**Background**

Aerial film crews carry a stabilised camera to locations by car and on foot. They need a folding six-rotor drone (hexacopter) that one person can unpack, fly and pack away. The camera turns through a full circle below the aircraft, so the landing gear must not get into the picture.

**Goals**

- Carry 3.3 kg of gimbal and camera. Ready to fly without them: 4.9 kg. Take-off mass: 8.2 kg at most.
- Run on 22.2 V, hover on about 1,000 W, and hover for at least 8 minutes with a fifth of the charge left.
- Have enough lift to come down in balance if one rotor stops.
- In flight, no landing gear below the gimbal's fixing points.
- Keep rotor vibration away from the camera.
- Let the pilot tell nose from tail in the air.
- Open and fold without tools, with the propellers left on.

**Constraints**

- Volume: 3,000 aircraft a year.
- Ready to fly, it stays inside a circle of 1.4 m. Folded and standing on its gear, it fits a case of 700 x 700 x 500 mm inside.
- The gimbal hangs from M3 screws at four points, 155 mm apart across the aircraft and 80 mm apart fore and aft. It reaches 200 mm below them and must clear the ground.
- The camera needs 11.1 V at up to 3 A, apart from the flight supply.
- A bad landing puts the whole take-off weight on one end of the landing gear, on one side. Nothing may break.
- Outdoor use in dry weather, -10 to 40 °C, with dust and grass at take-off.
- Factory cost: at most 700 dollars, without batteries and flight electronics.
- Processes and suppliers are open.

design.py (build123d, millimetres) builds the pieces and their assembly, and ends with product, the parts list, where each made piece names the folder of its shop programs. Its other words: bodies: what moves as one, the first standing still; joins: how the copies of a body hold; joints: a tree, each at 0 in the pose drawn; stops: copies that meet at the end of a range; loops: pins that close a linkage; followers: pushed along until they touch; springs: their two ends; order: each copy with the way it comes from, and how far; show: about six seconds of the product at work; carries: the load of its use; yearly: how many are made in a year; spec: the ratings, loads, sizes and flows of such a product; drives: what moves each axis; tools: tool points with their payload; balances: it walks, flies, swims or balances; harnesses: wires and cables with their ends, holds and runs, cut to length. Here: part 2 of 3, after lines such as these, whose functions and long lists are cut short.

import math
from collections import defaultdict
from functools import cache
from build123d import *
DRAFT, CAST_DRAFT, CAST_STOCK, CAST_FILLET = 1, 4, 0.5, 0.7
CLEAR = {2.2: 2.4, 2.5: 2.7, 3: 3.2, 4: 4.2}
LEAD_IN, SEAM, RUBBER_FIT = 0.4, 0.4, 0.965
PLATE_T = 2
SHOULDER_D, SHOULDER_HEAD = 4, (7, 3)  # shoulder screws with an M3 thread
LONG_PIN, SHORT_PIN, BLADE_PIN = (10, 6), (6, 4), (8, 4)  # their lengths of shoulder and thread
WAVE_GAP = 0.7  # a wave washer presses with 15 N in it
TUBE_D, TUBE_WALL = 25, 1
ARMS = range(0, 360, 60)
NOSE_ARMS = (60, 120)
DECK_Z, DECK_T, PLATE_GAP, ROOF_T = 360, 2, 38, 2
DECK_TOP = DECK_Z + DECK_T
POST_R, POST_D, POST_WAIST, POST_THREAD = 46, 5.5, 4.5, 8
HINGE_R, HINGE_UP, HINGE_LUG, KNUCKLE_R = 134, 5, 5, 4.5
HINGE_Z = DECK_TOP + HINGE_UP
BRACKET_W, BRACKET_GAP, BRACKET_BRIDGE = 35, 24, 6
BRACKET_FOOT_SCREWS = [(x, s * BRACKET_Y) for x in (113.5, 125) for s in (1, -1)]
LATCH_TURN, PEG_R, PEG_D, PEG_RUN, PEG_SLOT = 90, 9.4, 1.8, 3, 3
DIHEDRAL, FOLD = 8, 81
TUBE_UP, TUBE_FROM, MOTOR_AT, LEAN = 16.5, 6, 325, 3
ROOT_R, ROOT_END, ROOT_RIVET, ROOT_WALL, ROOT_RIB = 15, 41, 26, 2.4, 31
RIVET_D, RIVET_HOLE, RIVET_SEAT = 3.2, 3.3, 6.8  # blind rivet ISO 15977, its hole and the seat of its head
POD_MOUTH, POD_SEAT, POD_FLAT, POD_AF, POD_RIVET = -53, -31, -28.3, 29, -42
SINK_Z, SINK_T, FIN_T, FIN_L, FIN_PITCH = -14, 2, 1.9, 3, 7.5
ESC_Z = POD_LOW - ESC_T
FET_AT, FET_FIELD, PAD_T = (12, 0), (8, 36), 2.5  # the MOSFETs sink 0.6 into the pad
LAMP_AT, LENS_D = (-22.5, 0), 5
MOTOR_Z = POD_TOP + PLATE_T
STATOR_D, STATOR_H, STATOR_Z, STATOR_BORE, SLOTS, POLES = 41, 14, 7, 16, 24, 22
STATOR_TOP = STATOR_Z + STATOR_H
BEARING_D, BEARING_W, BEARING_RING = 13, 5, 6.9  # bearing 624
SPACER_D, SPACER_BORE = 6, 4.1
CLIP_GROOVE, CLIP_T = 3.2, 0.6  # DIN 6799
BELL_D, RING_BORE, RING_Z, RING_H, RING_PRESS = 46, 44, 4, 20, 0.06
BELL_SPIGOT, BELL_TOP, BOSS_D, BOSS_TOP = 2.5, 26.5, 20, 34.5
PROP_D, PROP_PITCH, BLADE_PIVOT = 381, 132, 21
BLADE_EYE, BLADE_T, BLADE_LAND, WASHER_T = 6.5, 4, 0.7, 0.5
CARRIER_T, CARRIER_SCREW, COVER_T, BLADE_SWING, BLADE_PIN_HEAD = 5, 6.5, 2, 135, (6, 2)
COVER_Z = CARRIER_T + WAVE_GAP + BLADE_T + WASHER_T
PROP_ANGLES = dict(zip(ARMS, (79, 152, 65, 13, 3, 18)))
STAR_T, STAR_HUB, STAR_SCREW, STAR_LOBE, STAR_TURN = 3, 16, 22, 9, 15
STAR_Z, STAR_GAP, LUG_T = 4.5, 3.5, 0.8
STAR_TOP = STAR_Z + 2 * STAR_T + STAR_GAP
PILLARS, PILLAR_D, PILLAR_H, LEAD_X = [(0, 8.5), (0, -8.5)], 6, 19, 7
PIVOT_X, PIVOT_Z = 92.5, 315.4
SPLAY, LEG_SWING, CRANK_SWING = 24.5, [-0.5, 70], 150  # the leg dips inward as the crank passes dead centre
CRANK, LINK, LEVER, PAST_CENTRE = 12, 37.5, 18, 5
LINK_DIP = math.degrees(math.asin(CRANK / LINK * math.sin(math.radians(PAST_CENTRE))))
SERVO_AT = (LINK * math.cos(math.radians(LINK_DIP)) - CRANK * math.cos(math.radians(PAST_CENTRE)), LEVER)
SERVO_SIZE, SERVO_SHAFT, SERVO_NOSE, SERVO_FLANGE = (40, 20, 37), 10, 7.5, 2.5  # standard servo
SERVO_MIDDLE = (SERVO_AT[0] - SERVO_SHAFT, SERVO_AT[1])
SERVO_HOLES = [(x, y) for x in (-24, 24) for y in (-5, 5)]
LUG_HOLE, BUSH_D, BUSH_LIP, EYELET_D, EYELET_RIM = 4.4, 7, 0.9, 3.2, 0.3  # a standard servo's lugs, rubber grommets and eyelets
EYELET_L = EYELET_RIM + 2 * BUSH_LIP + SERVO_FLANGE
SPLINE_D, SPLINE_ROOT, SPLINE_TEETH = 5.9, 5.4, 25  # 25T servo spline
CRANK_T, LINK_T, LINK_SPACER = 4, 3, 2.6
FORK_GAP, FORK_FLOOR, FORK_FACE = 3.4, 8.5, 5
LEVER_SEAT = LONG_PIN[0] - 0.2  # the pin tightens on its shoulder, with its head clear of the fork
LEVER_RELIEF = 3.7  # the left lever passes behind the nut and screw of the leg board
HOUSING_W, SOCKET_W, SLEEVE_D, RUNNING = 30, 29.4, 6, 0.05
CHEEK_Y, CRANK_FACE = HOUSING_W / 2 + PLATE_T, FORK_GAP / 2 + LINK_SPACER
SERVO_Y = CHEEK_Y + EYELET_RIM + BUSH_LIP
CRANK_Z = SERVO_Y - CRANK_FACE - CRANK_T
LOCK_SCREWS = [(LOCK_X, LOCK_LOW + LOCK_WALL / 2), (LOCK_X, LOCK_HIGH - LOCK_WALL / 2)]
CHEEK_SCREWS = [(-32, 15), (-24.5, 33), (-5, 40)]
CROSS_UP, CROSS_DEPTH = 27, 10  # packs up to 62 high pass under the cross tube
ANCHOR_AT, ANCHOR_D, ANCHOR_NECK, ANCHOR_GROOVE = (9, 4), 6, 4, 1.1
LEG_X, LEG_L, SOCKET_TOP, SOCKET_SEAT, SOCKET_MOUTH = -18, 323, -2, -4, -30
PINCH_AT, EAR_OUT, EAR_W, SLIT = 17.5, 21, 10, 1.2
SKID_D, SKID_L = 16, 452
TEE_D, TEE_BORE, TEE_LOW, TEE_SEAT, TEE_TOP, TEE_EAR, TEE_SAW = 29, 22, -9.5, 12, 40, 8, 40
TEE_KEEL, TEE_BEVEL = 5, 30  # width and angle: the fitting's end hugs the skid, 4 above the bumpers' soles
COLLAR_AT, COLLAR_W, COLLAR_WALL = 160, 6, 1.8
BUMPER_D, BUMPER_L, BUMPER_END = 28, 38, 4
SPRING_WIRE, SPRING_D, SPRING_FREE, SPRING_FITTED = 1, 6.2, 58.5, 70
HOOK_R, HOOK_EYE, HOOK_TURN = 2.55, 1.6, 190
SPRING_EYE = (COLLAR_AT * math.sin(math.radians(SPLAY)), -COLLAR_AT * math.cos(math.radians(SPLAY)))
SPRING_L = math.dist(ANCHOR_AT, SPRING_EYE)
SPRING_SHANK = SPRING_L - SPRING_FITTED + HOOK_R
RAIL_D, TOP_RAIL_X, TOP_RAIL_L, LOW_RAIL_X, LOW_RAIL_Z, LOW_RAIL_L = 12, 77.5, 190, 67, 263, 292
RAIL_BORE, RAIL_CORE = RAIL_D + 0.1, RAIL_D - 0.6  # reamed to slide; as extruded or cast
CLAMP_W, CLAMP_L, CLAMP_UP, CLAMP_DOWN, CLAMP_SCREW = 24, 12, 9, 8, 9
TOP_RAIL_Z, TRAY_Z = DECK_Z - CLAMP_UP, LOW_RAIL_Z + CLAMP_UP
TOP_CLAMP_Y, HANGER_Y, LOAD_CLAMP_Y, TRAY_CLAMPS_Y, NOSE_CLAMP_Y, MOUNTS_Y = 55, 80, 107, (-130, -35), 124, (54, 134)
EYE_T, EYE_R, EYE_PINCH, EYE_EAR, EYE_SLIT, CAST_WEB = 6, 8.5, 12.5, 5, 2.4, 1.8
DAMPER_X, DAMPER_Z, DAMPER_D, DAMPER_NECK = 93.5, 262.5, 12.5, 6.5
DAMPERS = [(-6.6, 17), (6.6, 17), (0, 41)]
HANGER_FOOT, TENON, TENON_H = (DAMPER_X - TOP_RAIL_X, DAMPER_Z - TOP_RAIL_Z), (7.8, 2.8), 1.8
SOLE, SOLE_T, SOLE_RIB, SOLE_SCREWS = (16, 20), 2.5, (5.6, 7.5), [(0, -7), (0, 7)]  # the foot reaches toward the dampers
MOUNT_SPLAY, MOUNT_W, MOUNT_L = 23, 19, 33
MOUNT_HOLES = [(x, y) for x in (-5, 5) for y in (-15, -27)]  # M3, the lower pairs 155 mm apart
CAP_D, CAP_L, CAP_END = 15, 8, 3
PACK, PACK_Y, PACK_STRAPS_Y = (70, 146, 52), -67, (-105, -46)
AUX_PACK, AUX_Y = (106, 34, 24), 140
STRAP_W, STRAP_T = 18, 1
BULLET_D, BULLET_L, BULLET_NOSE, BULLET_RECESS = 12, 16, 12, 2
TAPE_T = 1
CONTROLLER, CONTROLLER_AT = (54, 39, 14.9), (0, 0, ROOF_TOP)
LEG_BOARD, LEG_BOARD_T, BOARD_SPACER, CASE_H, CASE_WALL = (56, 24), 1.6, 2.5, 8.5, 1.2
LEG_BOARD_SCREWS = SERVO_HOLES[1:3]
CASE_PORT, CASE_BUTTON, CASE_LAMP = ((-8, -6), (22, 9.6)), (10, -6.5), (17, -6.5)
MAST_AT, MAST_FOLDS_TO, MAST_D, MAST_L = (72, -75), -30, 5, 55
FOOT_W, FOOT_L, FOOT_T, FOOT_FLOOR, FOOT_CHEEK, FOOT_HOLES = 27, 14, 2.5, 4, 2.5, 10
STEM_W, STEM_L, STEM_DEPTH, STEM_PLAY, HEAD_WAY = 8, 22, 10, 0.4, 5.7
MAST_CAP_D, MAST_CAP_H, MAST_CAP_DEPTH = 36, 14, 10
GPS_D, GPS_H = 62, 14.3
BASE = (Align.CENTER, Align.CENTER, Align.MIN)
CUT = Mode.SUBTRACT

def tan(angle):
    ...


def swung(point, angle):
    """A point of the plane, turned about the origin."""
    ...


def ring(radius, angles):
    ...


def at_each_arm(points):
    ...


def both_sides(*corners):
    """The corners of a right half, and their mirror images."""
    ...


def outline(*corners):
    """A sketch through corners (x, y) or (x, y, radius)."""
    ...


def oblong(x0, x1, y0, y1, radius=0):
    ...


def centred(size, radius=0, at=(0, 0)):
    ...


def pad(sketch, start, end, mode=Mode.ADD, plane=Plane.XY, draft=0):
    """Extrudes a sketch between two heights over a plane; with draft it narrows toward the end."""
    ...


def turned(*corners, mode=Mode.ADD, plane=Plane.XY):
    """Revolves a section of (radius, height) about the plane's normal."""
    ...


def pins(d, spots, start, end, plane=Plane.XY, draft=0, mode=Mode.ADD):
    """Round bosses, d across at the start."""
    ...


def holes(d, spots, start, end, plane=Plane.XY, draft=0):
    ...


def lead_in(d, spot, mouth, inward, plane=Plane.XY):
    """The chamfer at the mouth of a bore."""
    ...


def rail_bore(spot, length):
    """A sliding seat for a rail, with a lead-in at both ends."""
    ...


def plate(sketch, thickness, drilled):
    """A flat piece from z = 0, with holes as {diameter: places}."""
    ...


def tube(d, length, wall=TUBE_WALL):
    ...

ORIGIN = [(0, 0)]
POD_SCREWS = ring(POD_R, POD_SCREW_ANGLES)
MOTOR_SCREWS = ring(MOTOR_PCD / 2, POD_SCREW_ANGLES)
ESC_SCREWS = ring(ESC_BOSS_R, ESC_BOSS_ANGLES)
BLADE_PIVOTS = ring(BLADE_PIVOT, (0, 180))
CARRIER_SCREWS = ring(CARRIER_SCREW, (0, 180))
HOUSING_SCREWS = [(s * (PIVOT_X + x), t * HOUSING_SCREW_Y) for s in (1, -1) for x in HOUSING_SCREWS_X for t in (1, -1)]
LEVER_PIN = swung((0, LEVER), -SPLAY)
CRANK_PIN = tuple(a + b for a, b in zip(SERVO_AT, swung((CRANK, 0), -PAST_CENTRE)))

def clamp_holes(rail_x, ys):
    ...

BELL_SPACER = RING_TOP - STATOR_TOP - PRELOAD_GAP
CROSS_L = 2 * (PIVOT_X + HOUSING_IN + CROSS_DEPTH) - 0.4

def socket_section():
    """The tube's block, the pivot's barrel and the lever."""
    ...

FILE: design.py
def socket_waist():
    """Seen along the tube, (across, outward): the block is rounded off toward its ear."""
    with BuildSketch() as shape:
        with Locations((0, LEG_X)):
            Circle(SOCKET_W / 2)
        add(oblong(-EAR_W / 2, EAR_W / 2, LEG_X - EAR_OUT - 6, LEG_X))
        fillet([v for v in shape.vertices() if LEG_X - EAR_OUT < v.Y < LEG_X - 1], 5.5)
        add(oblong(-SOCKET_W / 2, SOCKET_W / 2, LEG_X, 20))
    return shape.sketch


SOCKET_PINCH = (LEG_X - PINCH_AT, SOCKET_MOUTH + 8)


@cache
def make_leg_socket(side):
    """x outward, y up the leg, z along the pivot. The forked lever stands on the side of the nose."""
    with BuildPart() as piece:
        extrude(socket_section(), SOCKET_W / 2, both=True)
        pad(socket_waist(), SOCKET_MOUTH, 30, Mode.INTERSECT, Plane.ZX)
        pad(Rot(0, 0, -SPLAY) * oblong(-8, 8, 6, 30), FORK_FACE, SOCKET_W / 2, CUT)
        pad(Rot(0, 0, -SPLAY) * oblong(-8, 8, FORK_FLOOR, 30), -FORK_GAP / 2, FORK_GAP / 2, CUT)
        holes(TUBE_D, [(0, LEG_X)], SOCKET_MOUTH, SOCKET_SEAT, Plane.ZX)
        lead_in(TUBE_D, (0, LEG_X), SOCKET_MOUTH, 1, Plane.ZX)
        holes(20, [(0, LEG_X)], SOCKET_SEAT, SOCKET_TOP, Plane.ZX)
        pad(oblong(LEG_X - EAR_OUT, LEG_X, SOCKET_MOUTH, SOCKET_TOP), -SLIT / 2, SLIT / 2, CUT)
        holes(CLEAR[3], [SOCKET_PINCH], 0, EAR_W)
        holes(6, [SOCKET_PINCH], EAR_W / 2, SOCKET_W)
        holes(3, [SOCKET_PINCH], 0, -EAR_W)
        holes(SLEEVE_D, ORIGIN, -SOCKET_W / 2, SOCKET_W / 2)
        holes(SHOULDER_D, [LEVER_PIN], FORK_FACE, FORK_FACE - LEVER_SEAT)
        holes(3, [LEVER_PIN], 0, -SOCKET_W / 2)
        if side < 0:
            pad(Rot(0, 0, -SPLAY) * oblong(-8, 8, FORK_FLOOR, 30), -SOCKET_W / 2, LEVER_RELIEF - SOCKET_W / 2, CUT)
            mirror(about=Plane.XY, mode=Mode.REPLACE)
    return piece.part


@cache
def make_pivot_sleeve():
    r = (SLEEVE_D - RUNNING) / 2
    with BuildPart() as piece:
        turned((CLEAR[4] / 2, 0), (r - 0.3, 0), (r, 0.3), (r, HOUSING_W - 0.3), (r - 0.3, HOUSING_W), (CLEAR[4] / 2, HOUSING_W))
    return piece.part


@cache
def make_link_spacer():
    return tube(SPACER_D, LINK_SPACER, (SPACER_D - SPACER_BORE) / 2)


@cache
def make_spring_post():
    with BuildPart() as piece:
        Cylinder(ANCHOR_D / 2, HOUSING_W, align=BASE)
        chamfer(piece.edges().filter_by(GeomType.CIRCLE), 0.3)
        turned(*((r, (HOUSING_W + z * ANCHOR_GROOVE) / 2) for r, z in ((ANCHOR_NECK / 2, -1), (ANCHOR_D, -1), (ANCHOR_D, 1), (ANCHOR_NECK / 2, 1))), mode=CUT)
        holes(2.5, ORIGIN, 0, POST_THREAD)
        holes(2.5, ORIGIN, HOUSING_W, HOUSING_W - POST_THREAD)
    return piece.part


SPLINE = [swung(((SPLINE_ROOT if k % 2 else SPLINE_D) / 2, 0), 180 * k / SPLINE_TEETH) for k in range(2 * SPLINE_TEETH)]


@cache
def make_crank():
    with BuildSketch() as shape:
        add(outline((-5.8, -6.8, 5.6), (CRANK + 4, -3.3, 3.7), (CRANK + 4, 3.3, 3.7), (-5.8, 6.8, 5.6)))
        Polygon(*SPLINE, align=None, mode=CUT)
    return plate(shape.sketch, CRANK_T, {3: [(CRANK, 0)]})


@cache
def make_link():
    with BuildSketch() as shape:
        with Locations((LINK / 2, 0)):
            SlotCenterToCenter(LINK, 8)
    return plate(shape.sketch, LINK_T, {SHOULDER_D: [(0, 0), (LINK, 0)]})


@cache
def make_spring_shank():
    """Hooked round the origin, it runs down -y to the spring."""
    # The spring's long end is a wire of its own
    eye = HOOK_EYE - SPRING_WIRE - SPRING_SHANK
    with BuildLine() as path:
        CenterArc((0, 0), HOOK_R, HOOK_TURN, -HOOK_TURN)
        Line((HOOK_R, 0), (HOOK_R, eye))
        ThreePointArc(*((HOOK_R, eye - y, HOOK_EYE - z) for z, y in ring(HOOK_EYE, (0, 90, HOOK_TURN))))
    with BuildPart() as piece:
        with BuildSketch(Plane(path.wire() @ 0, z_dir=path.wire() % 0)):
            Circle(SPRING_WIRE / 2)
        sweep(path=path.wire())
    return piece.part


COLLAR_EAR = 3.2


@cache
def make_collar():
    """A slit ring; the spring hooks round the bar at +x."""
    with BuildPart() as piece:
        with BuildSketch():
            Circle(TUBE_D / 2 + COLLAR_WALL)
            add(oblong(-EAR_OUT, -12, -COLLAR_EAR, COLLAR_EAR, 0.8))
            for s in (1, -1):
                add(oblong(12, 2.6 - LEG_X, s * 1.2, s * 3.2, 0.6))
            Circle(TUBE_D / 2, mode=CUT)
            add(oblong(-EAR_OUT, 0, -SLIT / 2, SLIT / 2), mode=CUT)
        extrude(amount=COLLAR_W / 2, both=True)
        pins(ANCHOR_NECK, [(-LEG_X, 0)], -2, 2, Plane.XZ)
        holes(CLEAR[2.5], [(-PINCH_AT, 0)], -COLLAR_EAR, COLLAR_EAR, Plane.XZ)
    return piece.part


def tee_section():
    with BuildSketch() as shape:
        Circle(TEE_D / 2)
        add(oblong(-EAR_W / 2, EAR_W / 2, -EAR_OUT, -10, 1))
        Circle(TEE_BORE / 2, mode=CUT)
    return shape.sketch


TEE_PINCH = (-PINCH_AT, TEE_TOP - TEE_EAR / 2)
TEE_SLIT_END = (-10 - TEE_SAW / 2, TEE_TOP - 10)  # where the slitting saw stops


@cache
def make_tee():
    """The skid runs along y through the origin, the leg up z."""
    with BuildPart() as piece:
        pad(tee_section(), TEE_LOW, TEE_TOP)
        pad(oblong(-EAR_W, EAR_W, -EAR_OUT, -TEE_D / 2), TEE_LOW, TEE_TOP - TEE_EAR, CUT)
        holes(TUBE_D, ORIGIN, TEE_SEAT, TEE_TOP)
        lead_in(TUBE_D, (0, 0), TEE_TOP, -1)
        holes(SKID_D + 0.1, ORIGIN, -TEE_D, TEE_D, Plane.XZ)
        with BuildSketch(Plane.YZ), Locations((TEE_SLIT_END[0], TEE_SLIT_END[1] + TEE_SAW / 2)):
            SlotCenterToCenter(TEE_SAW, TEE_SAW, rotation=90)
        extrude(amount=SLIT / 2, both=True, mode=CUT)
        for s in (1, -1):
            pad(outline((s * TEE_KEEL / 2, TEE_LOW), (s * TEE_D, TEE_LOW), (s * TEE_D, TEE_LOW + (TEE_D - TEE_KEEL / 2) * tan(TEE_BEVEL))), -TEE_D, TEE_D, CUT, Plane.XZ)
        for spot in (TEE_PINCH, (0, 0)):
            holes(CLEAR[2.5], [spot], 0, TEE_D, Plane.YZ)
            holes(2.5, [spot], 0, -TEE_D, Plane.YZ)
    return piece.part


@cache
def make_skid():
    with BuildPart() as piece:
        Cylinder(SKID_D / 2, SKID_L)
        Cylinder(SKID_D / 2 - TUBE_WALL, SKID_L, mode=CUT)
        holes(CLEAR[2.5], ORIGIN, -SKID_D, SKID_D, Plane.YZ)
    return piece.part


@cache
def make_bumper():
    """z = 0 is the skid's end; the mouth looks to -z."""
    r, bore, mouth = BUMPER_D / 2, RUBBER_FIT * SKID_D / 2, BUMPER_END - BUMPER_L
    groove = lambda z: [(r, z - 1), (r - 1, z - 0.6), (r - 1, z + 0.6), (r, z + 1)]
    with BuildPart() as piece:
        turned((0, 0), (bore, 0), (bore, mouth + 1), (SKID_D / 2 + 0.6, mouth), (r - 4, mouth, 1), (r, -24, 8), *groove(-20), *groove(-10),
               (r, -6, 8), (r - 4, BUMPER_END, 5), (0, BUMPER_END))
    return piece.part


# ---------------------------------------------------------------- camera bracket and trays

def clamp_section():
    with BuildSketch() as shape:
        add(outline(*both_sides((5, -CLAMP_DOWN, 3), (CLAMP_W / 2, -5, 1), (CLAMP_W / 2, CLAMP_UP, 0.5))))
        Circle(RAIL_CORE / 2, mode=CUT)
    return shape.sketch


@cache
def make_rail_clamp():
    """Its flat top at +y lies on a plate; the screw at +x also draws the slit shut."""
    with BuildPart() as piece:
        extrude(clamp_section(), CLAMP_L / 2, both=True)
        rail_bore((0, 0), CLAMP_L)
        pad(oblong(0, CLAMP_W, -SLIT / 2, SLIT / 2), -CLAMP_L, CLAMP_L, CUT)
        holes(CLEAR[2.5], [(0, CLAMP_SCREW)], 0, CLAMP_UP, Plane.ZX)
        holes(2.5, [(0, CLAMP_SCREW)], 0, -CLAMP_DOWN, Plane.ZX)
        holes(2.5, [(0, -CLAMP_SCREW)], CLAMP_UP, CLAMP_UP - 8, Plane.ZX)
    return piece.part


def rail_eye():
    """The bore and the pinch screw's holes that hangers and gimbal mounts share."""
    rail_bore((0, 0), EYE_T)
    holes(CLEAR[2.5], [(0, -EYE_PINCH)], 0, -EYE_EAR, Plane.ZX)
    holes(2.5, [(0, -EYE_PINCH)], 0, EYE_EAR, Plane.ZX)


EAR_END = -EYE_PINCH - 3.5
EYE = [(EYE_R, EYE_R, 8), (-EYE_R + 3.5, EYE_R, 4), (-EYE_R, EYE_EAR, 2), (EAR_END, EYE_EAR, 1)]
EAR_SEAT = -EYE_PINCH + 2.8  # the pinch screw's seat is faced up to here


@cache
def hanger_casting():
    """The upper rail runs through the origin; x outward, y up. Sole, tenon and ear carry stock."""
    (x, y), half, ear = HANGER_FOOT, SOLE[0] / 2, -EYE_EAR - CAST_STOCK
    low = y - CAST_STOCK - 0.2
    shape = outline(*EYE, (EAR_END, ear, 1), (-EYE_R, ear, 0.8), (-EYE_R, -56, 4), (x - half + 1, y + 6, 3), (x - half + 1, y + 1), (x + half - 1, y + 1),
                    (x + half - 1, y + 10, 3), (21.5, -56, 3), (21.5, -11, 3), (EYE_R, -11, 2))
    sole = Pos(x, y) * outline(*both_sides((half, low - y), (half, SOLE_T, 0.8), (SOLE_RIB[0] / 2, SOLE_T, 0.8), (SOLE_RIB[0] / 2, SOLE_RIB[1], 1.5)))
    with BuildPart() as piece:
        for s in (1, -1):
            pad(shape, 0, s * EYE_T / 2, draft=CAST_DRAFT)
            with BuildPart(mode=CUT) as pocket:
                pad(oblong(-5.5, 18.5, -52.5, -14, 2.5), s * EYE_T / 2, s * CAST_WEB / 2, draft=8)
                fillet(pocket.edges().group_by(Axis((0, 0, 0), (0, 0, s)))[0], CAST_FILLET)
            pad(oblong(7, 13, -45, -31, 2.5), s * CAST_WEB / 2, 0, CUT, draft=10)
            pad(outline((-4, -56, 1.5), (x + 1, y + 5, 2.5), (18, -56, 1.5)), s * EYE_T / 2, 0, CUT, draft=6)
            holes(RAIL_CORE, ORIGIN, s * EYE_T / 2, 0, draft=6)
            pad(oblong(-20, 0, -EYE_SLIT / 2, EYE_SLIT / 2), s * EYE_T / 2, 0, CUT, draft=6)
            pad(sole, 0, s * SOLE[1] / 2, draft=2)
            pad(centred((TENON[0] + 2 * CAST_STOCK, 2 * TENON_H), at=HANGER_FOOT), 0, s * (TENON[1] / 2 + CAST_STOCK), draft=CAST_DRAFT)
    return piece.part


def tenon_outline(play=0):
    with BuildSketch() as shape:
        SlotOverall(TENON[0] + play, TENON[1] + play)
    return shape.sketch


@cache
def make_hanger():
    sole = Plane((*HANGER_FOOT, 0), (1, 0, 0), (0, -1, 0))
    with BuildPart() as piece:
        add(hanger_casting())
        pad(centred((2 * SOLE[0], 2 * SOLE[1])) - tenon_outline(), 0, TENON_H, CUT, sole)
        pad(oblong(EAR_END, EAR_SEAT, -EYE_EAR - 1, -EYE_EAR), -EYE_T, EYE_T, CUT)
        rail_eye()
        holes(2.5, SOLE_SCREWS, 0, -SOLE_RIB[1], sole)
    return piece.part


def mount_outline():
    half = MOUNT_W / 2
    return outline(*EYE, (EAR_END, -EYE_EAR, 1), (-half, -EYE_EAR, 0.6), (-half, -MOUNT_L, 2), (half, -MOUNT_L, 2), (half, -8, 3))


@cache
def make_gimbal_mount():
    with BuildPart() as piece:
        extrude(mount_outline(), EYE_T / 2, both=True)
        pad(oblong(EAR_END, 0, -SLIT / 2, SLIT / 2), -EYE_T, EYE_T, CUT)
        rail_eye()
        holes(3, MOUNT_HOLES, -EYE_T, EYE_T)
    return piece.part


@cache
def make_damper_plate():
    """The origin lies under the hanger's foot; the dampers stand on it."""
    with BuildSketch() as shape:
        add(outline(*both_sides((13.5, -40, 3), (13.5, 21, 15), (6.5, 49, 6))))
        add(tenon_outline(0.2), mode=CUT)
    return plate(shape.sketch, PLATE_T, {CLEAR[2.5]: SOLE_SCREWS, DAMPER_NECK: DAMPERS})


@cache
def make_load_plate():
    """It rests on the dampers and reaches inward over the payload rail."""
    x, y, near = LOW_RAIL_X - DAMPER_X, LOAD_CLAMP_Y - HANGER_Y, SOLE[1] / 2 + 0.5
    shape = outline((x - 13, y - 6, 3), (x + 2, near, 4), (13.5, near, 4), (13.5, 21, 15), (6.5, 49, 6), (-6.5, 49, 6), (-12, y + 8, 3), (x - 13, y + 8, 3))
    return plate(shape, PLATE_T, {CLEAR[2.5]: [(x - CLAMP_SCREW, y), (x + CLAMP_SCREW, y)], DAMPER_NECK: DAMPERS})


TRAY_HALF = LOW_RAIL_X + CLAMP_W / 2 + 0.5

@cache
def make_battery_tray():
    rear, front = TRAY_CLAMPS_Y
    waist = PACK[0] / 2 + 12
    with BuildSketch() as shape:
        add(outline(*both_sides((TRAY_HALF, rear - 7, 3), (TRAY_HALF, rear + 6, 3), (waist, rear + 12, 6), (waist, front - 16, 6), (TRAY_HALF, front - 7, 3), (TRAY_HALF, front + 7, 3))))
        for y in PACK_STRAPS_Y:
            for s in (1, -1):
                add(centred((3.5, STRAP_W + 3), 1.2, (s * (PACK[0] + 3.5) / 2, y)), mode=CUT)
        with Locations((0, sum(PACK_STRAPS_Y) / 2)), GridLocations(20, 0, 3, 1):
            SlotOverall(30, 9, rotation=90, mode=CUT)
    return plate(shape.sketch, PLATE_T, {CLEAR[2.5]: clamp_holes(LOW_RAIL_X, TRAY_CLAMPS_Y)})


@cache
def make_nose_tray():
    back, front = NOSE_CLAMP_Y - 7.5, AUX_Y + AUX_PACK[1] / 2
    with BuildSketch() as shape:
        add(outline(*both_sides((TRAY_HALF, back, 3), (TRAY_HALF, NOSE_CLAMP_Y + 6, 3), (34, NOSE_CLAMP_Y + 8, 5), (34, front, 4))))
        add(centred((STRAP_W + 3, 3.5), 1.2, (0, AUX_Y - (AUX_PACK[1] + 3.5) / 2)), mode=CUT)
    return plate(shape.sketch, PLATE_T, {CLEAR[2.5]: clamp_holes(LOW_RAIL_X, [NOSE_CLAMP_Y])})


DAMPER_H = TRAY_Z - DAMPER_Z
DAMPER_END = PLATE_T + 1.2
DAMPER_BORE = [(2, -DAMPER_END), (2, 1.5), (3.4, DAMPER_H / 2, 3), (2, DAMPER_H - 1.5), (2, DAMPER_H + DAMPER_END)]


@cache
def make_damper():
    """A hollow ball, with a neck and a flange for each plate."""
    lower = [(3.8, -DAMPER_END), (4.6, -PLATE_T - 0.4), (4.6, -PLATE_T), (DAMPER_NECK / 2, -PLATE_T), (DAMPER_NECK / 2, 0), (4.6, 0), (DAMPER_D / 2, 2.6, 4)]
    with BuildPart() as piece:
        turned(*lower, *((c[0], DAMPER_H - c[1], *c[2:]) for c in reversed(lower)), *reversed(DAMPER_BORE))
    return piece.part


@cache
def make_rail_cap():
    """z = 0 is the rail's end."""
    bore = RUBBER_FIT * RAIL_D / 2
    with BuildPart() as piece:
        turned((0, 0), (bore, 0), (bore, 0.6 - CAP_L), (RAIL_D / 2 + 0.4, -CAP_L), (CAP_D / 2, -CAP_L), (CAP_D / 2 - 0.1, CAP_END, 4), (0, CAP_END))
    return piece.part


@cache
def make_leg_board():
    return plate(centred(LEG_BOARD, 5), LEG_BOARD_T, {CLEAR[2.5]: LEG_BOARD_SCREWS})


@cache
def make_board_case():
    room = (LEG_BOARD[0] + 0.6, LEG_BOARD[1] + 0.6)
    under = CASE_H - CASE_WALL
    with BuildPart() as piece:
        pad(centred((room[0] + 2 * CASE_WALL, room[1] + 2 * CASE_WALL), 6.5), 0, CASE_H, draft=DRAFT)
        fillet(piece.edges().group_by(Axis.Z)[-1], 1.2)
        pad(centred(room, 5.3), 0, under, CUT, draft=DRAFT)
        pins(5.2, LEG_BOARD_SCREWS, under, LEG_BOARD_T, draft=DRAFT)
        holes(2.9, LEG_BOARD_SCREWS, LEG_BOARD_T, CASE_H, draft=0.5)
        pad(centred(CASE_PORT[1], 1, CASE_PORT[0]), under, CASE_H, CUT)
        holes(3, [CASE_BUTTON, CASE_LAMP], under, CASE_H)
    return piece.part


# ---------------------------------------------------------------- mast

MAST_PIVOT = FOOT_FLOOR + STEM_W / 2
FOOT_HALF, FOOT_H = STEM_W / 2 + FOOT_CHEEK, MAST_PIVOT + 6


def foot_section():
    with BuildSketch() as shape:
        add(outline(*both_sides((FOOT_W / 2, 0), (FOOT_W / 2, FOOT_T), (FOOT_HALF, FOOT_T), (FOOT_HALF, FOOT_H))))
        add(oblong(-STEM_W / 2 - STEM_PLAY, STEM_W / 2, FOOT_FLOOR, FOOT_H), mode=CUT)
        chamfer(shape.vertices().group_by(Axis.Y)[-1].sort_by(Axis.X)[1:3], LEAD_IN)
    return shape.sketch


@cache
def make_mast_foot():
    """The pivot screw's head passes one cheek, and clamps the knuckle to the other."""
    with BuildPart() as piece:
        extrude(foot_section(), FOOT_L / 2, both=True)
        holes(CLEAR[2.5], [(0, -FOOT_HOLES), (0, FOOT_HOLES)], 0, FOOT_T, Plane.ZX)
        holes(CLEAR[3], [(MAST_PIVOT, 0)], -FOOT_HALF, FOOT_HALF, Plane.YZ)
        holes(HEAD_WAY, [(MAST_PIVOT, 0)], -FOOT_HALF, 0, Plane.YZ)
    return piece.part


@cache
def make_mast_knuckle():
    """It turns about y through the origin; one heel is round, the other stops it upright."""
    half = STEM_W / 2
    with BuildPart() as piece:
        pad(outline((-half, -half), (half, -half, half), (half, STEM_L - half), (-half, STEM_L - half)), -half, half, plane=Plane.XZ)
        holes(CLEAR[3], ORIGIN, -half, half, Plane.XZ)
        holes(MAST_D + 0.1, ORIGIN, STEM_L - half, STEM_L - half - STEM_DEPTH)
    return piece.part


@cache
def make_mast_rod():
    with BuildPart() as piece:
        Cylinder(MAST_D / 2, MAST_L, align=BASE)
    return piece.part


MAST_CAP_SECTION = [(3.6, 0), (4, 0.4), (4, MAST_CAP_H - 4), (6, MAST_CAP_H - 2), (MAST_CAP_D / 2 - 0.4, MAST_CAP_H - 2), (MAST_CAP_D / 2, MAST_CAP_H - 1.6), (MAST_CAP_D / 2, MAST_CAP_H)]


@cache
def make_mast_cap():
    with BuildPart() as piece:
        turned((0, 0), *MAST_CAP_SECTION, (0, MAST_CAP_H))
        holes(MAST_D + 0.1, ORIGIN, 0, MAST_CAP_DEPTH)
    return piece.part


# ---------------------------------------------------------------- bought parts

CAP_HEADS = {2.5: (4.5, 2.5, 2), 3: (5.5, 3, 2.5), 4: (7, 4, 3)}  # ISO 4762: across, high, key
BUTTON_HEADS = {2.5: (4.7, 1.4, 1.5), 3: (5.7, 1.65, 2), 4: (7.6, 2.2, 2.5)}  # ISO 7380
PAN_HEADS = {2.2: (4.2, 1.8), 2.9: (5.5, 2.4)}  # tapping screws
NUTS = {2.5: (5, 2, 2.75), 3: (5.5, 2.4, 4), 4: (7, 3.2, 5)}  # across flats, high, high with its nylon ring


def hexagon(across_flats):
    return outline(*ring(across_flats / math.sqrt(3), range(0, 360, 60)))


@cache
def make_screw(d, length, button=False):
    across, high, key = (BUTTON_HEADS if button else CAP_HEADS)[d]
    head = [(across / 2, 0.15 * high), (0.42 * across, 0.6 * high), (0.62 * key, high)] if button else [(across / 2, 0.9 * high), (0.45 * across, high)]
    with BuildPart() as piece:
        turned((0, -length), (0.38 * d, -length), (d / 2, 0.12 * d - length), (d / 2, 0), (across / 2, 0), *head, (0, high))
        pad(hexagon(key), 0.4 * high, high, CUT)
    return piece.part


@cache
def make_nut(d, locking=False):
    across, high, ring_top = NUTS[d]
    with BuildPart() as piece:
        extrude(hexagon(across), high)
        if locking:
            pins(0.94 * across, ORIGIN, high, ring_top, draft=12)
        holes(d, ORIGIN, 0, ring_top)
    return piece.part


@cache
def make_tapping_screw(d, length):
    across, high = PAN_HEADS[d]
    with BuildPart() as piece:
        turned((0, -length), (0.1 * d, -length), (d / 2, 0.8 * d - length), (d / 2, 0), (across / 2, 0), (across / 2, 0.6 * high), (across / 3, high), (0, high))
        for size in ((d, d / 4), (d / 4, d)):
            pad(centred(size), high / 2, high, CUT)
    return piece.part


@cache
def make_shoulder_screw(shoulder, thread, head=SHOULDER_HEAD):
    r, (across, high) = (SHOULDER_D - 0.04) / 2, head
    with BuildPart() as piece:
        turned((0, -shoulder - thread), (1.5, -shoulder - thread), (1.5, -shoulder), (r, -shoulder), (r, 0), (across / 2, 0), (across / 2, high, 0.4), (0, high))
        pad(hexagon(2), high / 3, high, CUT)
    return piece.part


@cache
def make_rivet():
    with BuildPart() as piece:
        turned((0.8, -4), (RIVET_D / 2, -4), (RIVET_D / 2, 0), (3, 0), (3, 0.3), (1.6, 0.9), (0.8, 0.9))
    return piece.part


@cache
def make_clip():
    with BuildSketch() as shape:
        Circle(3.5)
        Circle(CLIP_GROOVE / 2, mode=CUT)
        add(oblong(0, 4, -1.35, 1.35), mode=CUT)
    return plate(shape.sketch, CLIP_T, {})


@cache
def make_servo_case():
    """The output stands on z; z = 0 is the face of the flange toward the cheek."""
    middle = (-SERVO_SHAFT, 0)
    with BuildPart() as piece:
        pad(centred(SERVO_SIZE, 1.5, middle), SERVO_NOSE - SERVO_SIZE[2], SERVO_NOSE)
        fillet(piece.edges().group_by(Axis.Z)[0], 1)
        pad(centred((54, 18), 1.5, middle), -SERVO_FLANGE, 0)
        # The seams of the gear cover and the bottom cap
        for z in (-SERVO_FLANGE - 3, SERVO_NOSE - SERVO_SIZE[2] + 7):
            pad(centred((60, 30), at=middle) - centred((SERVO_SIZE[0] - 2 * SEAM, SERVO_SIZE[1] - 2 * SEAM), 1.2, middle), z, z - SEAM, CUT)
        holes(LUG_HOLE, [(x - SERVO_SHAFT, y) for x, y in SERVO_HOLES], -SERVO_FLANGE, 0)
        holes(7.1, ORIGIN, 0, SERVO_NOSE)
    return piece.part


@cache
def make_servo_grommet():
    """z = 0 is the cheek's face."""
    lip = [(EYELET_D / 2, EYELET_RIM), (BUSH_D / 2, EYELET_RIM), (BUSH_D / 2, EYELET_RIM + BUSH_LIP), (LUG_HOLE / 2, EYELET_RIM + BUSH_LIP)]
    with BuildPart() as piece:
        turned(*lip, *((r, EYELET_L + EYELET_RIM - z) for r, z in reversed(lip)))
    return piece.part


@cache
def make_servo_eyelet():
    with BuildPart() as piece:
        turned((1.3, 0), (3, 0), (3, EYELET_RIM), (EYELET_D / 2, EYELET_RIM), (EYELET_D / 2, EYELET_L), (1.3, EYELET_L))
    return piece.part


@cache
def make_servo_output():
    with BuildPart() as piece:
        pins(7, ORIGIN, 0, CRANK_Z)
        pad(outline(*SPLINE), CRANK_Z, CRANK_Z + CRANK_T - 0.2)
        holes(3, ORIGIN, CRANK_Z - 5, CRANK_Z + CRANK_T)
    return piece.part


@cache
def make_box(size, radius):
    with BuildPart() as piece:
        Box(*size, align=BASE)
        fillet(piece.edges(), radius)
    return piece.part


# The flight controller's sockets: the face that they are in, the place along it, and the plug
SOCKETS = {"motors": ((1, 0), 7, "JST GH 8"), "power": ((0, 1), -14, "JST GH 4"), "gps": ((0, -1), 19, "JST GH 4"),
           "imu": ((0, -1), -10, "JST GH 4"), "lamp": ((0, -1), 6, "JST GH 4"), "radio": ((-1, 0), -8, "JST GH 3")}
SOCKET_SIZES = {"JST GH 8": (11.6, 4.6, 3), "JST GH 3": (5.4, 4.6, 3), "JST GH 4": (6.6, 4.6, 3)}


def socket_mouth(name):
    (x, y), along, _ = SOCKETS[name]
    return Plane((x * CONTROLLER[0] / 2 - y * along, y * CONTROLLER[1] / 2 + x * along, CONTROLLER[2] / 2), (-y, x, 0), (x, y, 0))


@cache
def make_flight_controller():
    with BuildPart() as piece:
        add(make_box(CONTROLLER, 2))
        for name, (_, _, plug) in SOCKETS.items():
            pad(centred(SOCKET_SIZES[plug]), 0, -SOCKET_SIZES[plug][2], CUT, socket_mouth(name))
    return piece.part


@cache
def make_gps():
    with BuildPart() as piece:
        turned((0, 0), (GPS_D / 2, 0, 2), (GPS_D / 2, 9, 4), (16, GPS_H, 30), (0, GPS_H))
        pins(6, [(0, 4.5)], GPS_D / 2 - 3, GPS_D / 2 + 4, Plane.YZ, draft=5)
    return piece.part


@cache
def make_bullet(d, male):
    """z = 0 is the middle of the pair. The plug's pin lies back in a shroud, which takes the socket's insulated nose."""
    seam, nose = BULLET_NOSE / 2, d + 2.4
    mouth = -seam if male else seam
    with BuildPart() as piece:
        turned((0, mouth), (BULLET_D / 2, mouth, 0.5), (BULLET_D / 2, BULLET_L - 4), (BULLET_D / 2 - 1.5, BULLET_L), (0, BULLET_L))
        if male:
            holes(nose + 0.2, ORIGIN, -seam, seam)
            pins(d, ORIGIN, seam, BULLET_RECESS - seam)
        else:
            pins(nose, ORIGIN, seam, -seam)
            holes(d, ORIGIN, -seam, seam)
    return piece.part


@cache
def make_tape():
    """A square of double-sided foam under each module."""
    return plate(centred((20, 20), 2), TAPE_T, {})


@cache
def make_strap(width, height):
    """Round a pack and the tray under it; z = 0 is the tray's underside."""
    with BuildPart() as piece:
        pad(oblong(-width / 2 - STRAP_T, width / 2 + STRAP_T, -STRAP_T, PLATE_T + height + STRAP_T, STRAP_T + 0.2), -STRAP_W / 2, STRAP_W / 2, plane=Plane.XZ)
        pad(oblong(-width / 2, width / 2, 0, PLATE_T + height), -STRAP_W / 2, STRAP_W / 2, CUT, Plane.XZ)
    return piece.part


# ---------------------------------------------------------------- putting it together

# Every screw in a metal thread that has no lock nut is set with thread locker, which the joins don't list
PLACES, BODIES = defaultdict(list), defaultdict(list, frame=[])
JOINS, JOINTS, STOPS, LOOPS, FOLLOWERS, DRIVES, SPRINGS = [], [], [], [], [], [], []
OVER = Rot(180, 0, 0)
UP, DOWN = (0, 0, 1), (0, 0, -1)
SIDES = {1: "right", -1: "left"}


def point(frame, *local):
    return [round(v, 3) for v in (frame * Pos(*local)).position]


def heading(frame, *local):
    return [round(v, 6) for v in (frame * Pos(*local)).position - frame.position]


def facing(at, z, x):
    return Plane(at, x, z).location


def upright(side, x, y, z):
    """A frame across the aircraft: x outward on that side, y up."""
    return facing((side * x, y, z), (0, -side, 0), (side, 0, 0))


def spread(frame, spots, z=0, turn=Location()):
    return [frame * Pos(x, y, z) * turn for x, y in spots]


def last(piece, back=0):
    return f"{piece}-{len(PLACES[piece]) - back}"


def fit(piece, places, way=UP, travel=40, body="frame"):
    """Places copies of a piece, and gives the step that brings them in along a way of their own frame."""
    places, names = places if isinstance(places, list) else [places], []
    for place in places:
        PLACES[piece].append(place)
        names.append(last(piece))
    BODIES[body] += names
    return {"put": names, "from": heading(places[0], *way), "travel": travel}


def together(*steps):
    return {**steps[0], "put": [name for step in steps for name in step["put"]]}


def aside(name, steps, way, travel=60):
    return [{"group": name, "steps": steps}, {"put": ["@" + name], "from": list(way), "travel": travel}]


def join(first, second, how, back=0):
    JOINS.append([last(first, back), last(second), how])


def hinge(name, on, moves, frame, axis=UP, **more):
    JOINTS.append({"name": name, "type": "hinge", "on": on, "moves": moves, "at": point(frame, 0, 0, 0), "axis": heading(frame, *axis), **more})


def stops(joint, *ends):
    STOPS.extend({"joint": joint, "at": at, "between": [first, second]} for at, first, second in ends)


def number(arm):
    return ARMS.index(arm) + 1


def hand_of(arm):
    return -1 if number(arm) % 2 else 1


def colour_of(arm):
    return "red" if arm in NOSE_ARMS else "black"


def lamp_of(arm):
    return "red" if arm in NOSE_ARMS else "green"


def arm_frame(arm):
    return Rot(0, 0, arm) * Pos(HINGE_R, 0, HINGE_Z) * Rot(0, -DIHEDRAL, 0)


def pod_frame(arm):
    return arm_frame(arm) * Pos(MOTOR_AT, 0, TUBE_UP) * Rot(hand_of(arm) * LEAN, 0, 0)


SPIN = {1: "CCW", -1: "CW"}
CENTRE = Location()
ESC_OF = {}


def stowed(arm):
    """The carrier across the arm, both blades along it, and the latch open."""
    n = number(arm)
    return {f"rotor {n}": 90 - PROP_ANGLES[arm], f"blade {n}a": 90, f"blade {n}b": -90, f"latch {n}.turn": LATCH_TURN}


def motor(arm):
    n, foot = number(arm), pod_frame(arm) * Pos(0, 0, MOTOR_Z)
    still, rotor = f"arm {n}", f"rotor {n}"
    stator = foot * Pos(0, 0, STATOR_Z)
    steps = [fit("Motor base", foot, body=still)]
    for z, way in ((STATOR_TOP - BEARING_W, UP), (0, DOWN)):
        steps.append(together(fit("Bearing outer", foot * Pos(0, 0, z), way, body=still), fit("Bearing inner", foot * Pos(0, 0, z), way, body=rotor)))
        join("Bearing outer", "Motor base", "press")
    steps.append(together(fit("Stator core", stator, body=still), fit("Stator winding", stator, body=still)))
    steps += [fit("Bell spacer", foot * Pos(0, 0, STATOR_TOP), body=rotor), fit("Preload spring", foot * Pos(0, 0, STATOR_TOP + BELL_SPACER), body=rotor)]
    steps += aside(f"bell {n}", [fit("Bell", foot * Rot(0, 0, PROP_ANGLES[arm]), body=rotor), fit("Motor shaft", foot, body=rotor),
                                 fit("Flux ring", foot * Pos(0, 0, RING_Z), DOWN, body=rotor), fit("Rotor magnets", stator, DOWN, body=rotor)], heading(foot, *UP))
    steps += [fit("Shaft clip", foot * Pos(0, 0, -CLIP_T - 0.02), (-1, 0, 0), body=rotor),
              fit("Motor plate", foot * Pos(0, 0, -PLATE_T), DOWN, body=still),
              fit("Button screw M3x6", spread(foot, MOTOR_SCREWS, -PLATE_T, OVER), body=still)]
    for pair in (("Stator core", "Motor base", "glue"), ("Motor shaft", "Bell", "press"), ("Flux ring", "Bell", "press"), ("Rotor magnets", "Flux ring", "glue")):
        join(*pair)
    join("Flux ring", "Bell", "glue")  # retaining compound for 150 C carries the torque when the cold loosens the fit
    hinge(rotor, still, rotor, foot)
    DRIVES.append({"joint": rotor, "by": [last("Stator core"), last("Rotor magnets")], "rated": 0.54, "peak": 0.95, "speed": 8880 * 6})
    return steps


def frame_arm(arm):
    n, root, pod, body = number(arm), arm_frame(arm), pod_frame(arm), f"arm {number(arm)}"
    tube_name, root_name, pod_name = f"Arm tube {SPIN[hand_of(arm)]}", f"Arm root {colour_of(arm)}", f"Pod {colour_of(arm)}"
    lens, esc = f"Lens {lamp_of(arm)}", f"Speed controller {lamp_of(arm)}"
    steps = [fit(tube_name, root * Pos(TUBE_FROM, 0, TUBE_UP), body=body), fit("Grommet", pod * facing((POD_SEAT, 0, 0), (-1, 0, 0), (0, -1, 0)), DOWN, body=body),
             fit(root_name, root, (-1, 0, 0), body=body), fit(pod_name, pod, (1, 0, 0), body=body)]
    join("Grommet", tube_name, "press")
    for socket, frame in ((root_name, root * Pos(ROOT_RIVET, 0, TUBE_UP) * Rot(90, 0, 0)), (pod_name, pod * Pos(POD_RIVET, 0, 0))):
        join(socket, tube_name, "glue")
        for turn in (CENTRE, OVER):
            steps.append(fit("Blind rivet", frame * turn * Pos(0, 0, POD_AF / 2), travel=15, body=body))
            join("Blind rivet", tube_name, "crimp")  # its mandrel swells it inside the tube; the bulb is not drawn
    steps += [fit(esc, pod * Pos(0, 0, ESC_Z), DOWN, body=body), fit("Board screw", spread(pod, ESC_SCREWS, ESC_Z, OVER), body=body),
              *aside(f"motor {n}", motor(arm), heading(pod, *UP))]
    ESC_OF[arm] = last(esc)
    # All seven wires are soldered and inspected on the controller's open underside; the heat sink then closes the pod
    steps += aside(f"heat sink {n}", [fit("Heat sink", pod, body=body), fit(lens, pod * Pos(*LAMP_AT, SINK_Z + SINK_T), body=body),
                                      fit("Thermal pad", pod * Pos(*FET_AT, SINK_Z + SINK_T), body=body)], heading(pod, *DOWN))
    join(lens, "Heat sink", "glue")
    join("Thermal pad", "Heat sink", "glue")  # a soft ceramic-filled pad of 5 W/mK that sticks by its own tack
    steps.append(fit("Cap screw M2.5x18", spread(pod, POD_SCREWS, MOTOR_Z), body=body))
    hinge(f"fold {n}", "frame", body, root, (0, 1, 0), range=[0, FOLD], after=stowed(arm), holds_by=[f"Latch-{n}", last(root_name)])
    stops(f"fold {n}", (0, last(root_name), f"Hinge bracket-{n}"), (FOLD, last(root_name), "Lower plate-1"))
    return [*aside(body, steps, heading(root, 1, 0, 0)), fit("Cap screw M4x35", root * Rot(90, 0, 0) * Pos(0, 0, BRACKET_W / 2))]


def propeller(arm):
    n, rotor, blade = number(arm), f"rotor {number(arm)}", f"Blade {SPIN[hand_of(arm)]}"
    hub = pod_frame(arm) * Pos(0, 0, MOTOR_Z + BOSS_TOP) * Rot(0, 0, PROP_ANGLES[arm])
    roots = {f"blade {n}{letter}": hub * Rot(0, 0, turn) * Pos(BLADE_PIVOT, 0, CARRIER_T + WAVE_GAP + BLADE_T / 2) for letter, turn in (("a", 0), ("b", 180))}
    steps = [fit("Motor fan", hub * Pos(0, 0, BELL_TOP - BOSS_TOP), body=rotor), fit("Blade carrier", hub, body=rotor),
             fit("Button screw M3x10", spread(hub, CARRIER_SCREWS, CARRIER_T), body=rotor),
             fit("Wave washer", spread(hub, BLADE_PIVOTS, CARRIER_T), body=rotor),
             together(*(fit(blade, place, body=name) for name, place in roots.items())),
             fit("Blade washer", spread(hub, BLADE_PIVOTS, COVER_Z - WASHER_T), body=rotor),
             fit(f"Blade cover {colour_of(arm)}", hub * Pos(0, 0, COVER_Z), body=rotor),
             fit("Shoulder screw 4x8", spread(hub, BLADE_PIVOTS, COVER_Z + COVER_T), body=rotor)]
    for back, (name, place) in zip((1, 0), roots.items()):
        hinge(name, rotor, name, place, range=[-BLADE_SWING, BLADE_SWING], holds_by=[last("Wave washer", back), last(blade, back)])
    return steps


def centre():
    deck = Pos(0, 0, DECK_TOP)
    return [fit("Lower plate", Pos(0, 0, DECK_Z)),
            fit("Hinge bracket", [Rot(0, 0, a) * upright(1, HINGE_R, 0, HINGE_Z) for a in ARMS], (0, 1, 0)),
            fit("Button screw M2.5x8", spread(CENTRE, at_each_arm(BRACKET_FOOT_SCREWS), DECK_Z, OVER)),
            fit("Post", spread(deck, ring(POST_R, ARMS))),
            fit("Button screw M2.5x8", spread(CENTRE, ring(POST_R, ARMS), DECK_Z, OVER)),
            fit("Terminal base", deck, travel=50), fit("Tapping screw", spread(CENTRE, PILLARS, DECK_Z, OVER)),
            # Each pole gets its main lead and its feed on the bench, away from the insulators
            *aside("plus pole", [fit("Terminal", deck * Pos(0, 0, STAR_Z))], UP),
            fit("Terminal spacer", deck * Pos(0, 0, STAR_TOP - STAR_T) * OVER, DOWN),
            *aside("minus pole", [fit("Terminal", deck * Pos(0, 0, STAR_TOP) * Rot(0, 180, 0))], UP)]


def leg_frame(side):
    return upright(side, PIVOT_X, 0, PIVOT_Z) * Rot(0, 0, SPLAY)


def in_housing(side, spot, y, toward):
    """A frame at a place of the retract, with z toward the nose (1) or the tail (-1)."""
    return facing((side * (PIVOT_X + spot[0]), y, PIVOT_Z + spot[1]), (0, toward, 0), (side, 0, 0))


def retract(side):
    leg, crank, link = (f"{SIDES[side]} {part}" for part in ("leg", "crank", "link"))
    at = lambda spot, y, toward: in_housing(side, spot, y, toward)
    cheek = lambda end: fit("Retract cheek", upright(side, PIVOT_X, end * (CHEEK_Y - PLATE_T / 2), PIVOT_Z) * Pos(0, 0, -PLATE_T / 2), (0, 0, -side * end))
    screws = lambda end, spots: fit("Button screw M2.5x8", [at(spot, end * CHEEK_Y, end) for spot in spots])
    servo, lugs = at(SERVO_AT, -SERVO_Y, 1), [(SERVO_MIDDLE[0] + u, SERVO_MIDDLE[1] + v) for u, v in SERVO_HOLES]
    lever_pin, inner, lock = (0, LEVER), HOUSING_W / 2, f"Down lock {SIDES[side]}"
    at_lugs = lambda off: [at(spot, -CHEEK_Y - off, -1) for spot in lugs]
    horn = servo * Rot(0, 0, side * PAST_CENTRE)
    steps = [fit("Retract body", upright(side, PIVOT_X, 0, PIVOT_Z)), cheek(-1), screws(-1, CHEEK_SCREWS),
             fit("Spring post", at(ANCHOR_AT, -inner, 1)), screws(-1, [ANCHOR_AT]),
             *aside(f"{SIDES[side]} servo", [together(fit("Servo case", servo, DOWN), fit("Servo output", horn, DOWN, body=crank)),
                                             fit("Servo grommet", at_lugs(0)), fit("Servo eyelet", at_lugs(0), DOWN)], (0, -1, 0)),
             fit("Washer M2.5", at_lugs(EYELET_L)), fit("Button screw M2.5x12", at_lugs(EYELET_L + WASHER_T)),
             fit("Lock nut M2.5", [at(spot, -inner, 1) * Rot(0, 0, 90) for spot in lugs]),
             fit("Crank", horn * Pos(0, 0, CRANK_Z), body=crank), fit("Washer M3", horn * Pos(0, 0, CRANK_Z + CRANK_T), body=crank),
             fit("Button screw M3x6", horn * Pos(0, 0, CRANK_Z + CRANK_T + WASHER_T), body=crank),
             fit("Link spacer", at(CRANK_PIN, -CRANK_FACE, 1), body=crank),
             fit("Cap screw M4x40", at((0, 0), -CHEEK_Y, -1), travel=50), fit("Pivot sleeve", at((0, 0), -inner, 1), travel=50)]
    steps += aside(f"{leg} socket", [fit(f"Leg socket {SIDES[side]}", leg_frame(side), body=leg),
                                     fit("Link", at(lever_pin, -LINK_T / 2, 1) * Rot(0, 0, side * LINK_DIP), (1, 0, 0), body=link),
                                     fit("Shoulder screw 4x10", at(lever_pin, LEVER_SEAT - LONG_PIN[0] - FORK_FACE, -1), body=leg)], (0, 1, 0))
    steps += [fit("Shoulder screw 4x6", at(CRANK_PIN, SHORT_PIN[0] - CRANK_FACE, 1), body=crank),
              fit(lock, upright(side, PIVOT_X, 0, PIVOT_Z), (0, 0, -side)), screws(-1, LOCK_SCREWS),
              cheek(1), screws(1, [*CHEEK_SCREWS, *LOCK_SCREWS, ANCHOR_AT]), fit("Lock nut M4", at((0, 0), CHEEK_Y, 1))]
    for back in range(len(lugs)):
        join("Servo grommet", "Servo case", "snap", back)
    outward = (0, 0, -side)
    hinge(crank, "frame", crank, servo, outward, range=[0, CRANK_SWING])
    stops(crank, (0, last("Shoulder screw 4x6"), last(lock)))
    hinge(link, crank, link, at(CRANK_PIN, 0, 1), outward)
    hinge(leg, "frame", leg, leg_frame(side), range=LEG_SWING)
    LOOPS.append({"between": [link, leg], "at": point(at(lever_pin, 0, 1), 0, 0, 0), "axis": [0, 1, 0]})
    DRIVES.append({"joint": crank, "by": [last("Servo case"), last("Servo output")], "rated": 0.8, "peak": 2.3, "speed": 400})
    return steps


LEG_BOARD_AT = in_housing(-1, SERVO_MIDDLE, CHEEK_Y + BOARD_SPACER, 1)


def gear():
    steps = [fit("Cross tube", Pos(-CROSS_L / 2, 0, PIVOT_Z + CROSS_UP) * Rot(0, 90, 0))]
    for side, name in SIDES.items():
        steps += aside(f"{name} retract", retract(side), (side, 0, 0))
        join("Cross tube", "Retract body", "glue")  # it cures with both bodies screwed to the lower plate, which sets their twist
    steps += [fit("Board spacer", spread(LEG_BOARD_AT, LEG_BOARD_SCREWS, -BOARD_SPACER)), fit("Leg board", LEG_BOARD_AT), fit("Board case", LEG_BOARD_AT),
              fit("Cap screw M2.5x16", spread(LEG_BOARD_AT, LEG_BOARD_SCREWS, CASE_H)),
              {**fit("Nut M2.5", spread(LEG_BOARD_AT, LEG_BOARD_SCREWS[:1], -BOARD_SPACER - PLATE_T, Rot(0, 0, 20) * OVER)), "path": [[0, -5, 0], [50, 0, -50]]},
              {**fit("Nut M2.5", spread(LEG_BOARD_AT, LEG_BOARD_SCREWS[1:], -BOARD_SPACER - PLATE_T, OVER)), "path": [[0, -3.3, 0], [0, 0, -30]]}]
    steps += [step for side in SIDES for step in upper_rail(side)]
    return [*aside("retracts", steps, DOWN), fit("Washer M3", spread(CENTRE, HOUSING_SCREWS, DECK_TOP)),
            fit("Button screw M3x8", spread(CENTRE, HOUSING_SCREWS, DECK_TOP + WASHER_T)),
            *(clamp_screws(TOP_RAIL_X, side, (TOP_CLAMP_Y, -TOP_CLAMP_Y), DECK_TOP) for side in SIDES)]

def landing_leg(side):
    body, socket = f"{SIDES[side]} leg", leg_frame(side)
    along = lambda height: socket * Pos(LEG_X, height, 0) * Rot(-90, 0, 0)
    tee, collar = along(-LEG_L) * Rot(0, 0, 90 - 90 * side), along(-COLLAR_AT)
    across = lambda spot, x: tee * Pos(x, *spot) * Rot(0, 90, 0)
    steps = [fit("T fitting", tee, body=body), fit("Skid", tee * Rot(90, 0, 0), travel=260, body=body),
             fit("Button screw M2.5x30", across((0, 0), TEE_D / 2), body=body)]
    for end in (90, -90):
        steps.append(fit("Skid bumper", tee * Rot(end, 0, 0) * Pos(0, 0, SKID_L / 2), body=body))
        join("Skid bumper", "Skid", "press")
    steps += [fit("Leg tube", tee * Pos(0, 0, TEE_SEAT), body=body), fit("Cap screw M2.5x10", across(TEE_PINCH, EAR_W / 2), body=body),
              fit("Spring collar", collar, travel=170, body=body),
              fit("Cap screw M2.5x10", collar * Pos(-PINCH_AT, -COLLAR_EAR, 0) * Rot(90, 0, 0), body=body),
              fit("Nut M2.5", collar * Pos(-PINCH_AT, COLLAR_EAR, 0) * Rot(-90, 0, 90), body=body)]
    order = [*aside(body, steps, heading(socket, 0, -1, 0)),
             fit("Cap screw M3x10", socket * Pos(*SOCKET_PINCH, side * EAR_W / 2) * Rot(90 - 90 * side, 0, 0), travel=15, body=body)]
    for clamp in ("T fitting", "Spring collar", f"Leg socket {SIDES[side]}"):
        join(clamp, "Leg tube", "clamp")
    slant = math.degrees(math.atan2(SPRING_EYE[0] - ANCHOR_AT[0], ANCHOR_AT[1] - SPRING_EYE[1]))
    spring = upright(side, PIVOT_X, 0, PIVOT_Z) * Pos(*ANCHOR_AT) * Rot(0, 0, slant)
    shank, askew = f"{SIDES[side]} shank", Rot(math.degrees(HOOK_EYE / SPRING_SHANK), 0, -math.degrees(HOOK_R / SPRING_SHANK))
    order += [{**fit("Spring shank", spring * askew, body=shank), "path": [heading(spring, 0, 3.4, 0), heading(spring, 6, 0, 0), heading(spring, 10, -40, 0)]},
              fit("Leg spring", spring * Pos(0, -SPRING_SHANK) * Rot(90, 0, 0), (1, 0, 0), 20)]
    hinge(shank, "frame", shank, spring, range=[0, LEG_SWING[1]])
    FOLLOWERS.append({"joint": shank, "between": [last("Spring shank"), last("Leg tube")], "toward": -1})
    SPRINGS.append({"copy": last("Leg spring"), "from": [shank, point(spring, 0, -SPRING_SHANK, 0)], "to": [body, point(spring, 0, -SPRING_L - HOOK_R, 0)]})
    return order


def clamp_screws(rail_x, side, ys, z):
    """Each clamp takes a short screw on the inner side, and a long one across its slit."""
    return together(*(fit(screw, [Pos(side * (rail_x + way * CLAMP_SCREW), y, z) for y in ys])
                      for screw, way in (("Button screw M2.5x8", -1), ("Button screw M2.5x16", 1))))


def rail_caps(rail, side, x, z, length):
    steps = []
    for end in (1, -1):
        steps.append(fit("Rail cap", facing((side * x, end * length / 2, z), (0, end, 0), (1, 0, 0)), travel=20))
        join("Rail cap", rail, "press")
    return steps


def pinch(eye):
    return fit("Cap screw M2.5x10", eye * Pos(-EYE_PINCH, -EYE_EAR, 0) * Rot(90, 0, 0), travel=20)


def slid_on(piece, rail, side, x, y, z, turn=0):
    """An open clamp or eye goes onto its rail from the nearer end."""
    step = fit(piece, upright(side, x, y, z) * Rot(0, 0, turn), (0, 0, -side * math.copysign(1, y)), LOW_RAIL_L / 2 - abs(y) + CLAMP_L)
    join(piece, rail, "clamp")
    return step


def upper_rail(side):
    on_rail = lambda piece, y: slid_on(piece, "Upper rail", side, TOP_RAIL_X, y, TOP_RAIL_Z)
    steps = [fit("Upper rail", Pos(side * TOP_RAIL_X, -TOP_RAIL_L / 2, TOP_RAIL_Z) * Rot(-90, 0, 0), travel=220)]
    for end in (1, -1):
        steps += [on_rail("Rail clamp", end * TOP_CLAMP_Y), on_rail("Hanger", end * HANGER_Y), pinch(PLACES["Hanger"][-1])]
    return steps + rail_caps("Upper rail", side, TOP_RAIL_X, TOP_RAIL_Z, TOP_RAIL_L)


LOW_CLAMPS_Y = (LOAD_CLAMP_Y, -LOAD_CLAMP_Y, *TRAY_CLAMPS_Y, NOSE_CLAMP_Y)


def payload_rail(side):
    on_rail = lambda piece, y, turn=0: slid_on(piece, "Payload rail", side, LOW_RAIL_X, y, LOW_RAIL_Z, turn)
    steps = [fit("Payload rail", Pos(side * LOW_RAIL_X, -LOW_RAIL_L / 2, LOW_RAIL_Z) * Rot(-90, 0, 0))]
    for y in sorted((*LOW_CLAMPS_Y, *MOUNTS_Y), key=abs):
        steps += [on_rail("Gimbal mount", y, MOUNT_SPLAY), pinch(PLACES["Gimbal mount"][-1])] if y in MOUNTS_Y else [on_rail("Rail clamp", y)]
    return aside(f"{SIDES[side]} payload rail", steps + rail_caps("Payload rail", side, LOW_RAIL_X, LOW_RAIL_Z, LOW_RAIL_L), DOWN)


def damper_set(side, end):
    corner = (side * DAMPER_X, end * HANGER_Y)
    flat = lambda z: facing((*corner, z + PLATE_T / 2), (0, 0, side * end), (side, 0, 0)) * Pos(0, 0, -PLATE_T / 2)
    steps = [fit("Damper plate", flat(DAMPER_Z - PLATE_T)), fit("Damper", [Pos(corner[0] + x, corner[1] + end * y, DAMPER_Z) for x, y in DAMPERS]),
             fit("Load plate", flat(TRAY_Z), (0, 0, side * end))]
    for back in range(len(DAMPERS)):
        join("Damper", "Damper plate", "snap", back)
        join("Damper", "Load plate", "snap", back)
    return aside(f"dampers {len(PLACES['Load plate'])}", steps, UP)


def camera_bracket():
    """The damped frame is built on the bench, where the screws that shut its clamps go in last, and is then lifted to the hangers."""
    steps = []
    for side in SIDES:
        steps += payload_rail(side)
        if side > 0:
            steps += [fit(tray, Pos(0, 0, TRAY_Z)) for tray in ("Battery tray", "Nose tray")]
        steps += [*damper_set(side, 1), *damper_set(side, -1), clamp_screws(LOW_RAIL_X, side, LOW_CLAMPS_Y, TRAY_Z + PLATE_T)]
    soles = [(side * DAMPER_X + x, end * HANGER_Y + y) for side in SIDES for end in (1, -1) for x, y in SOLE_SCREWS]
    return [*aside("damped frame", steps, DOWN), fit("Button screw M2.5x8", spread(CENTRE, soles, DAMPER_Z - PLATE_T, OVER))]


def taped(module, place, on, body="frame"):
    steps = [fit("Foam tape", place, travel=8, body=body), fit(module, place * Pos(0, 0, TAPE_T), travel=8, body=body)]
    JOINS.extend([last("Foam tape"), other, "glue"] for other in (on, last(module)))
    return steps


PLUS_LUG = (*swung((STAR_SCREW, 0), STAR_TURN), DECK_TOP + STAR_Z + STAR_T)
MINUS_LUG = (*swung((STAR_SCREW, 0), -STAR_TURN), DECK_TOP + STAR_TOP)
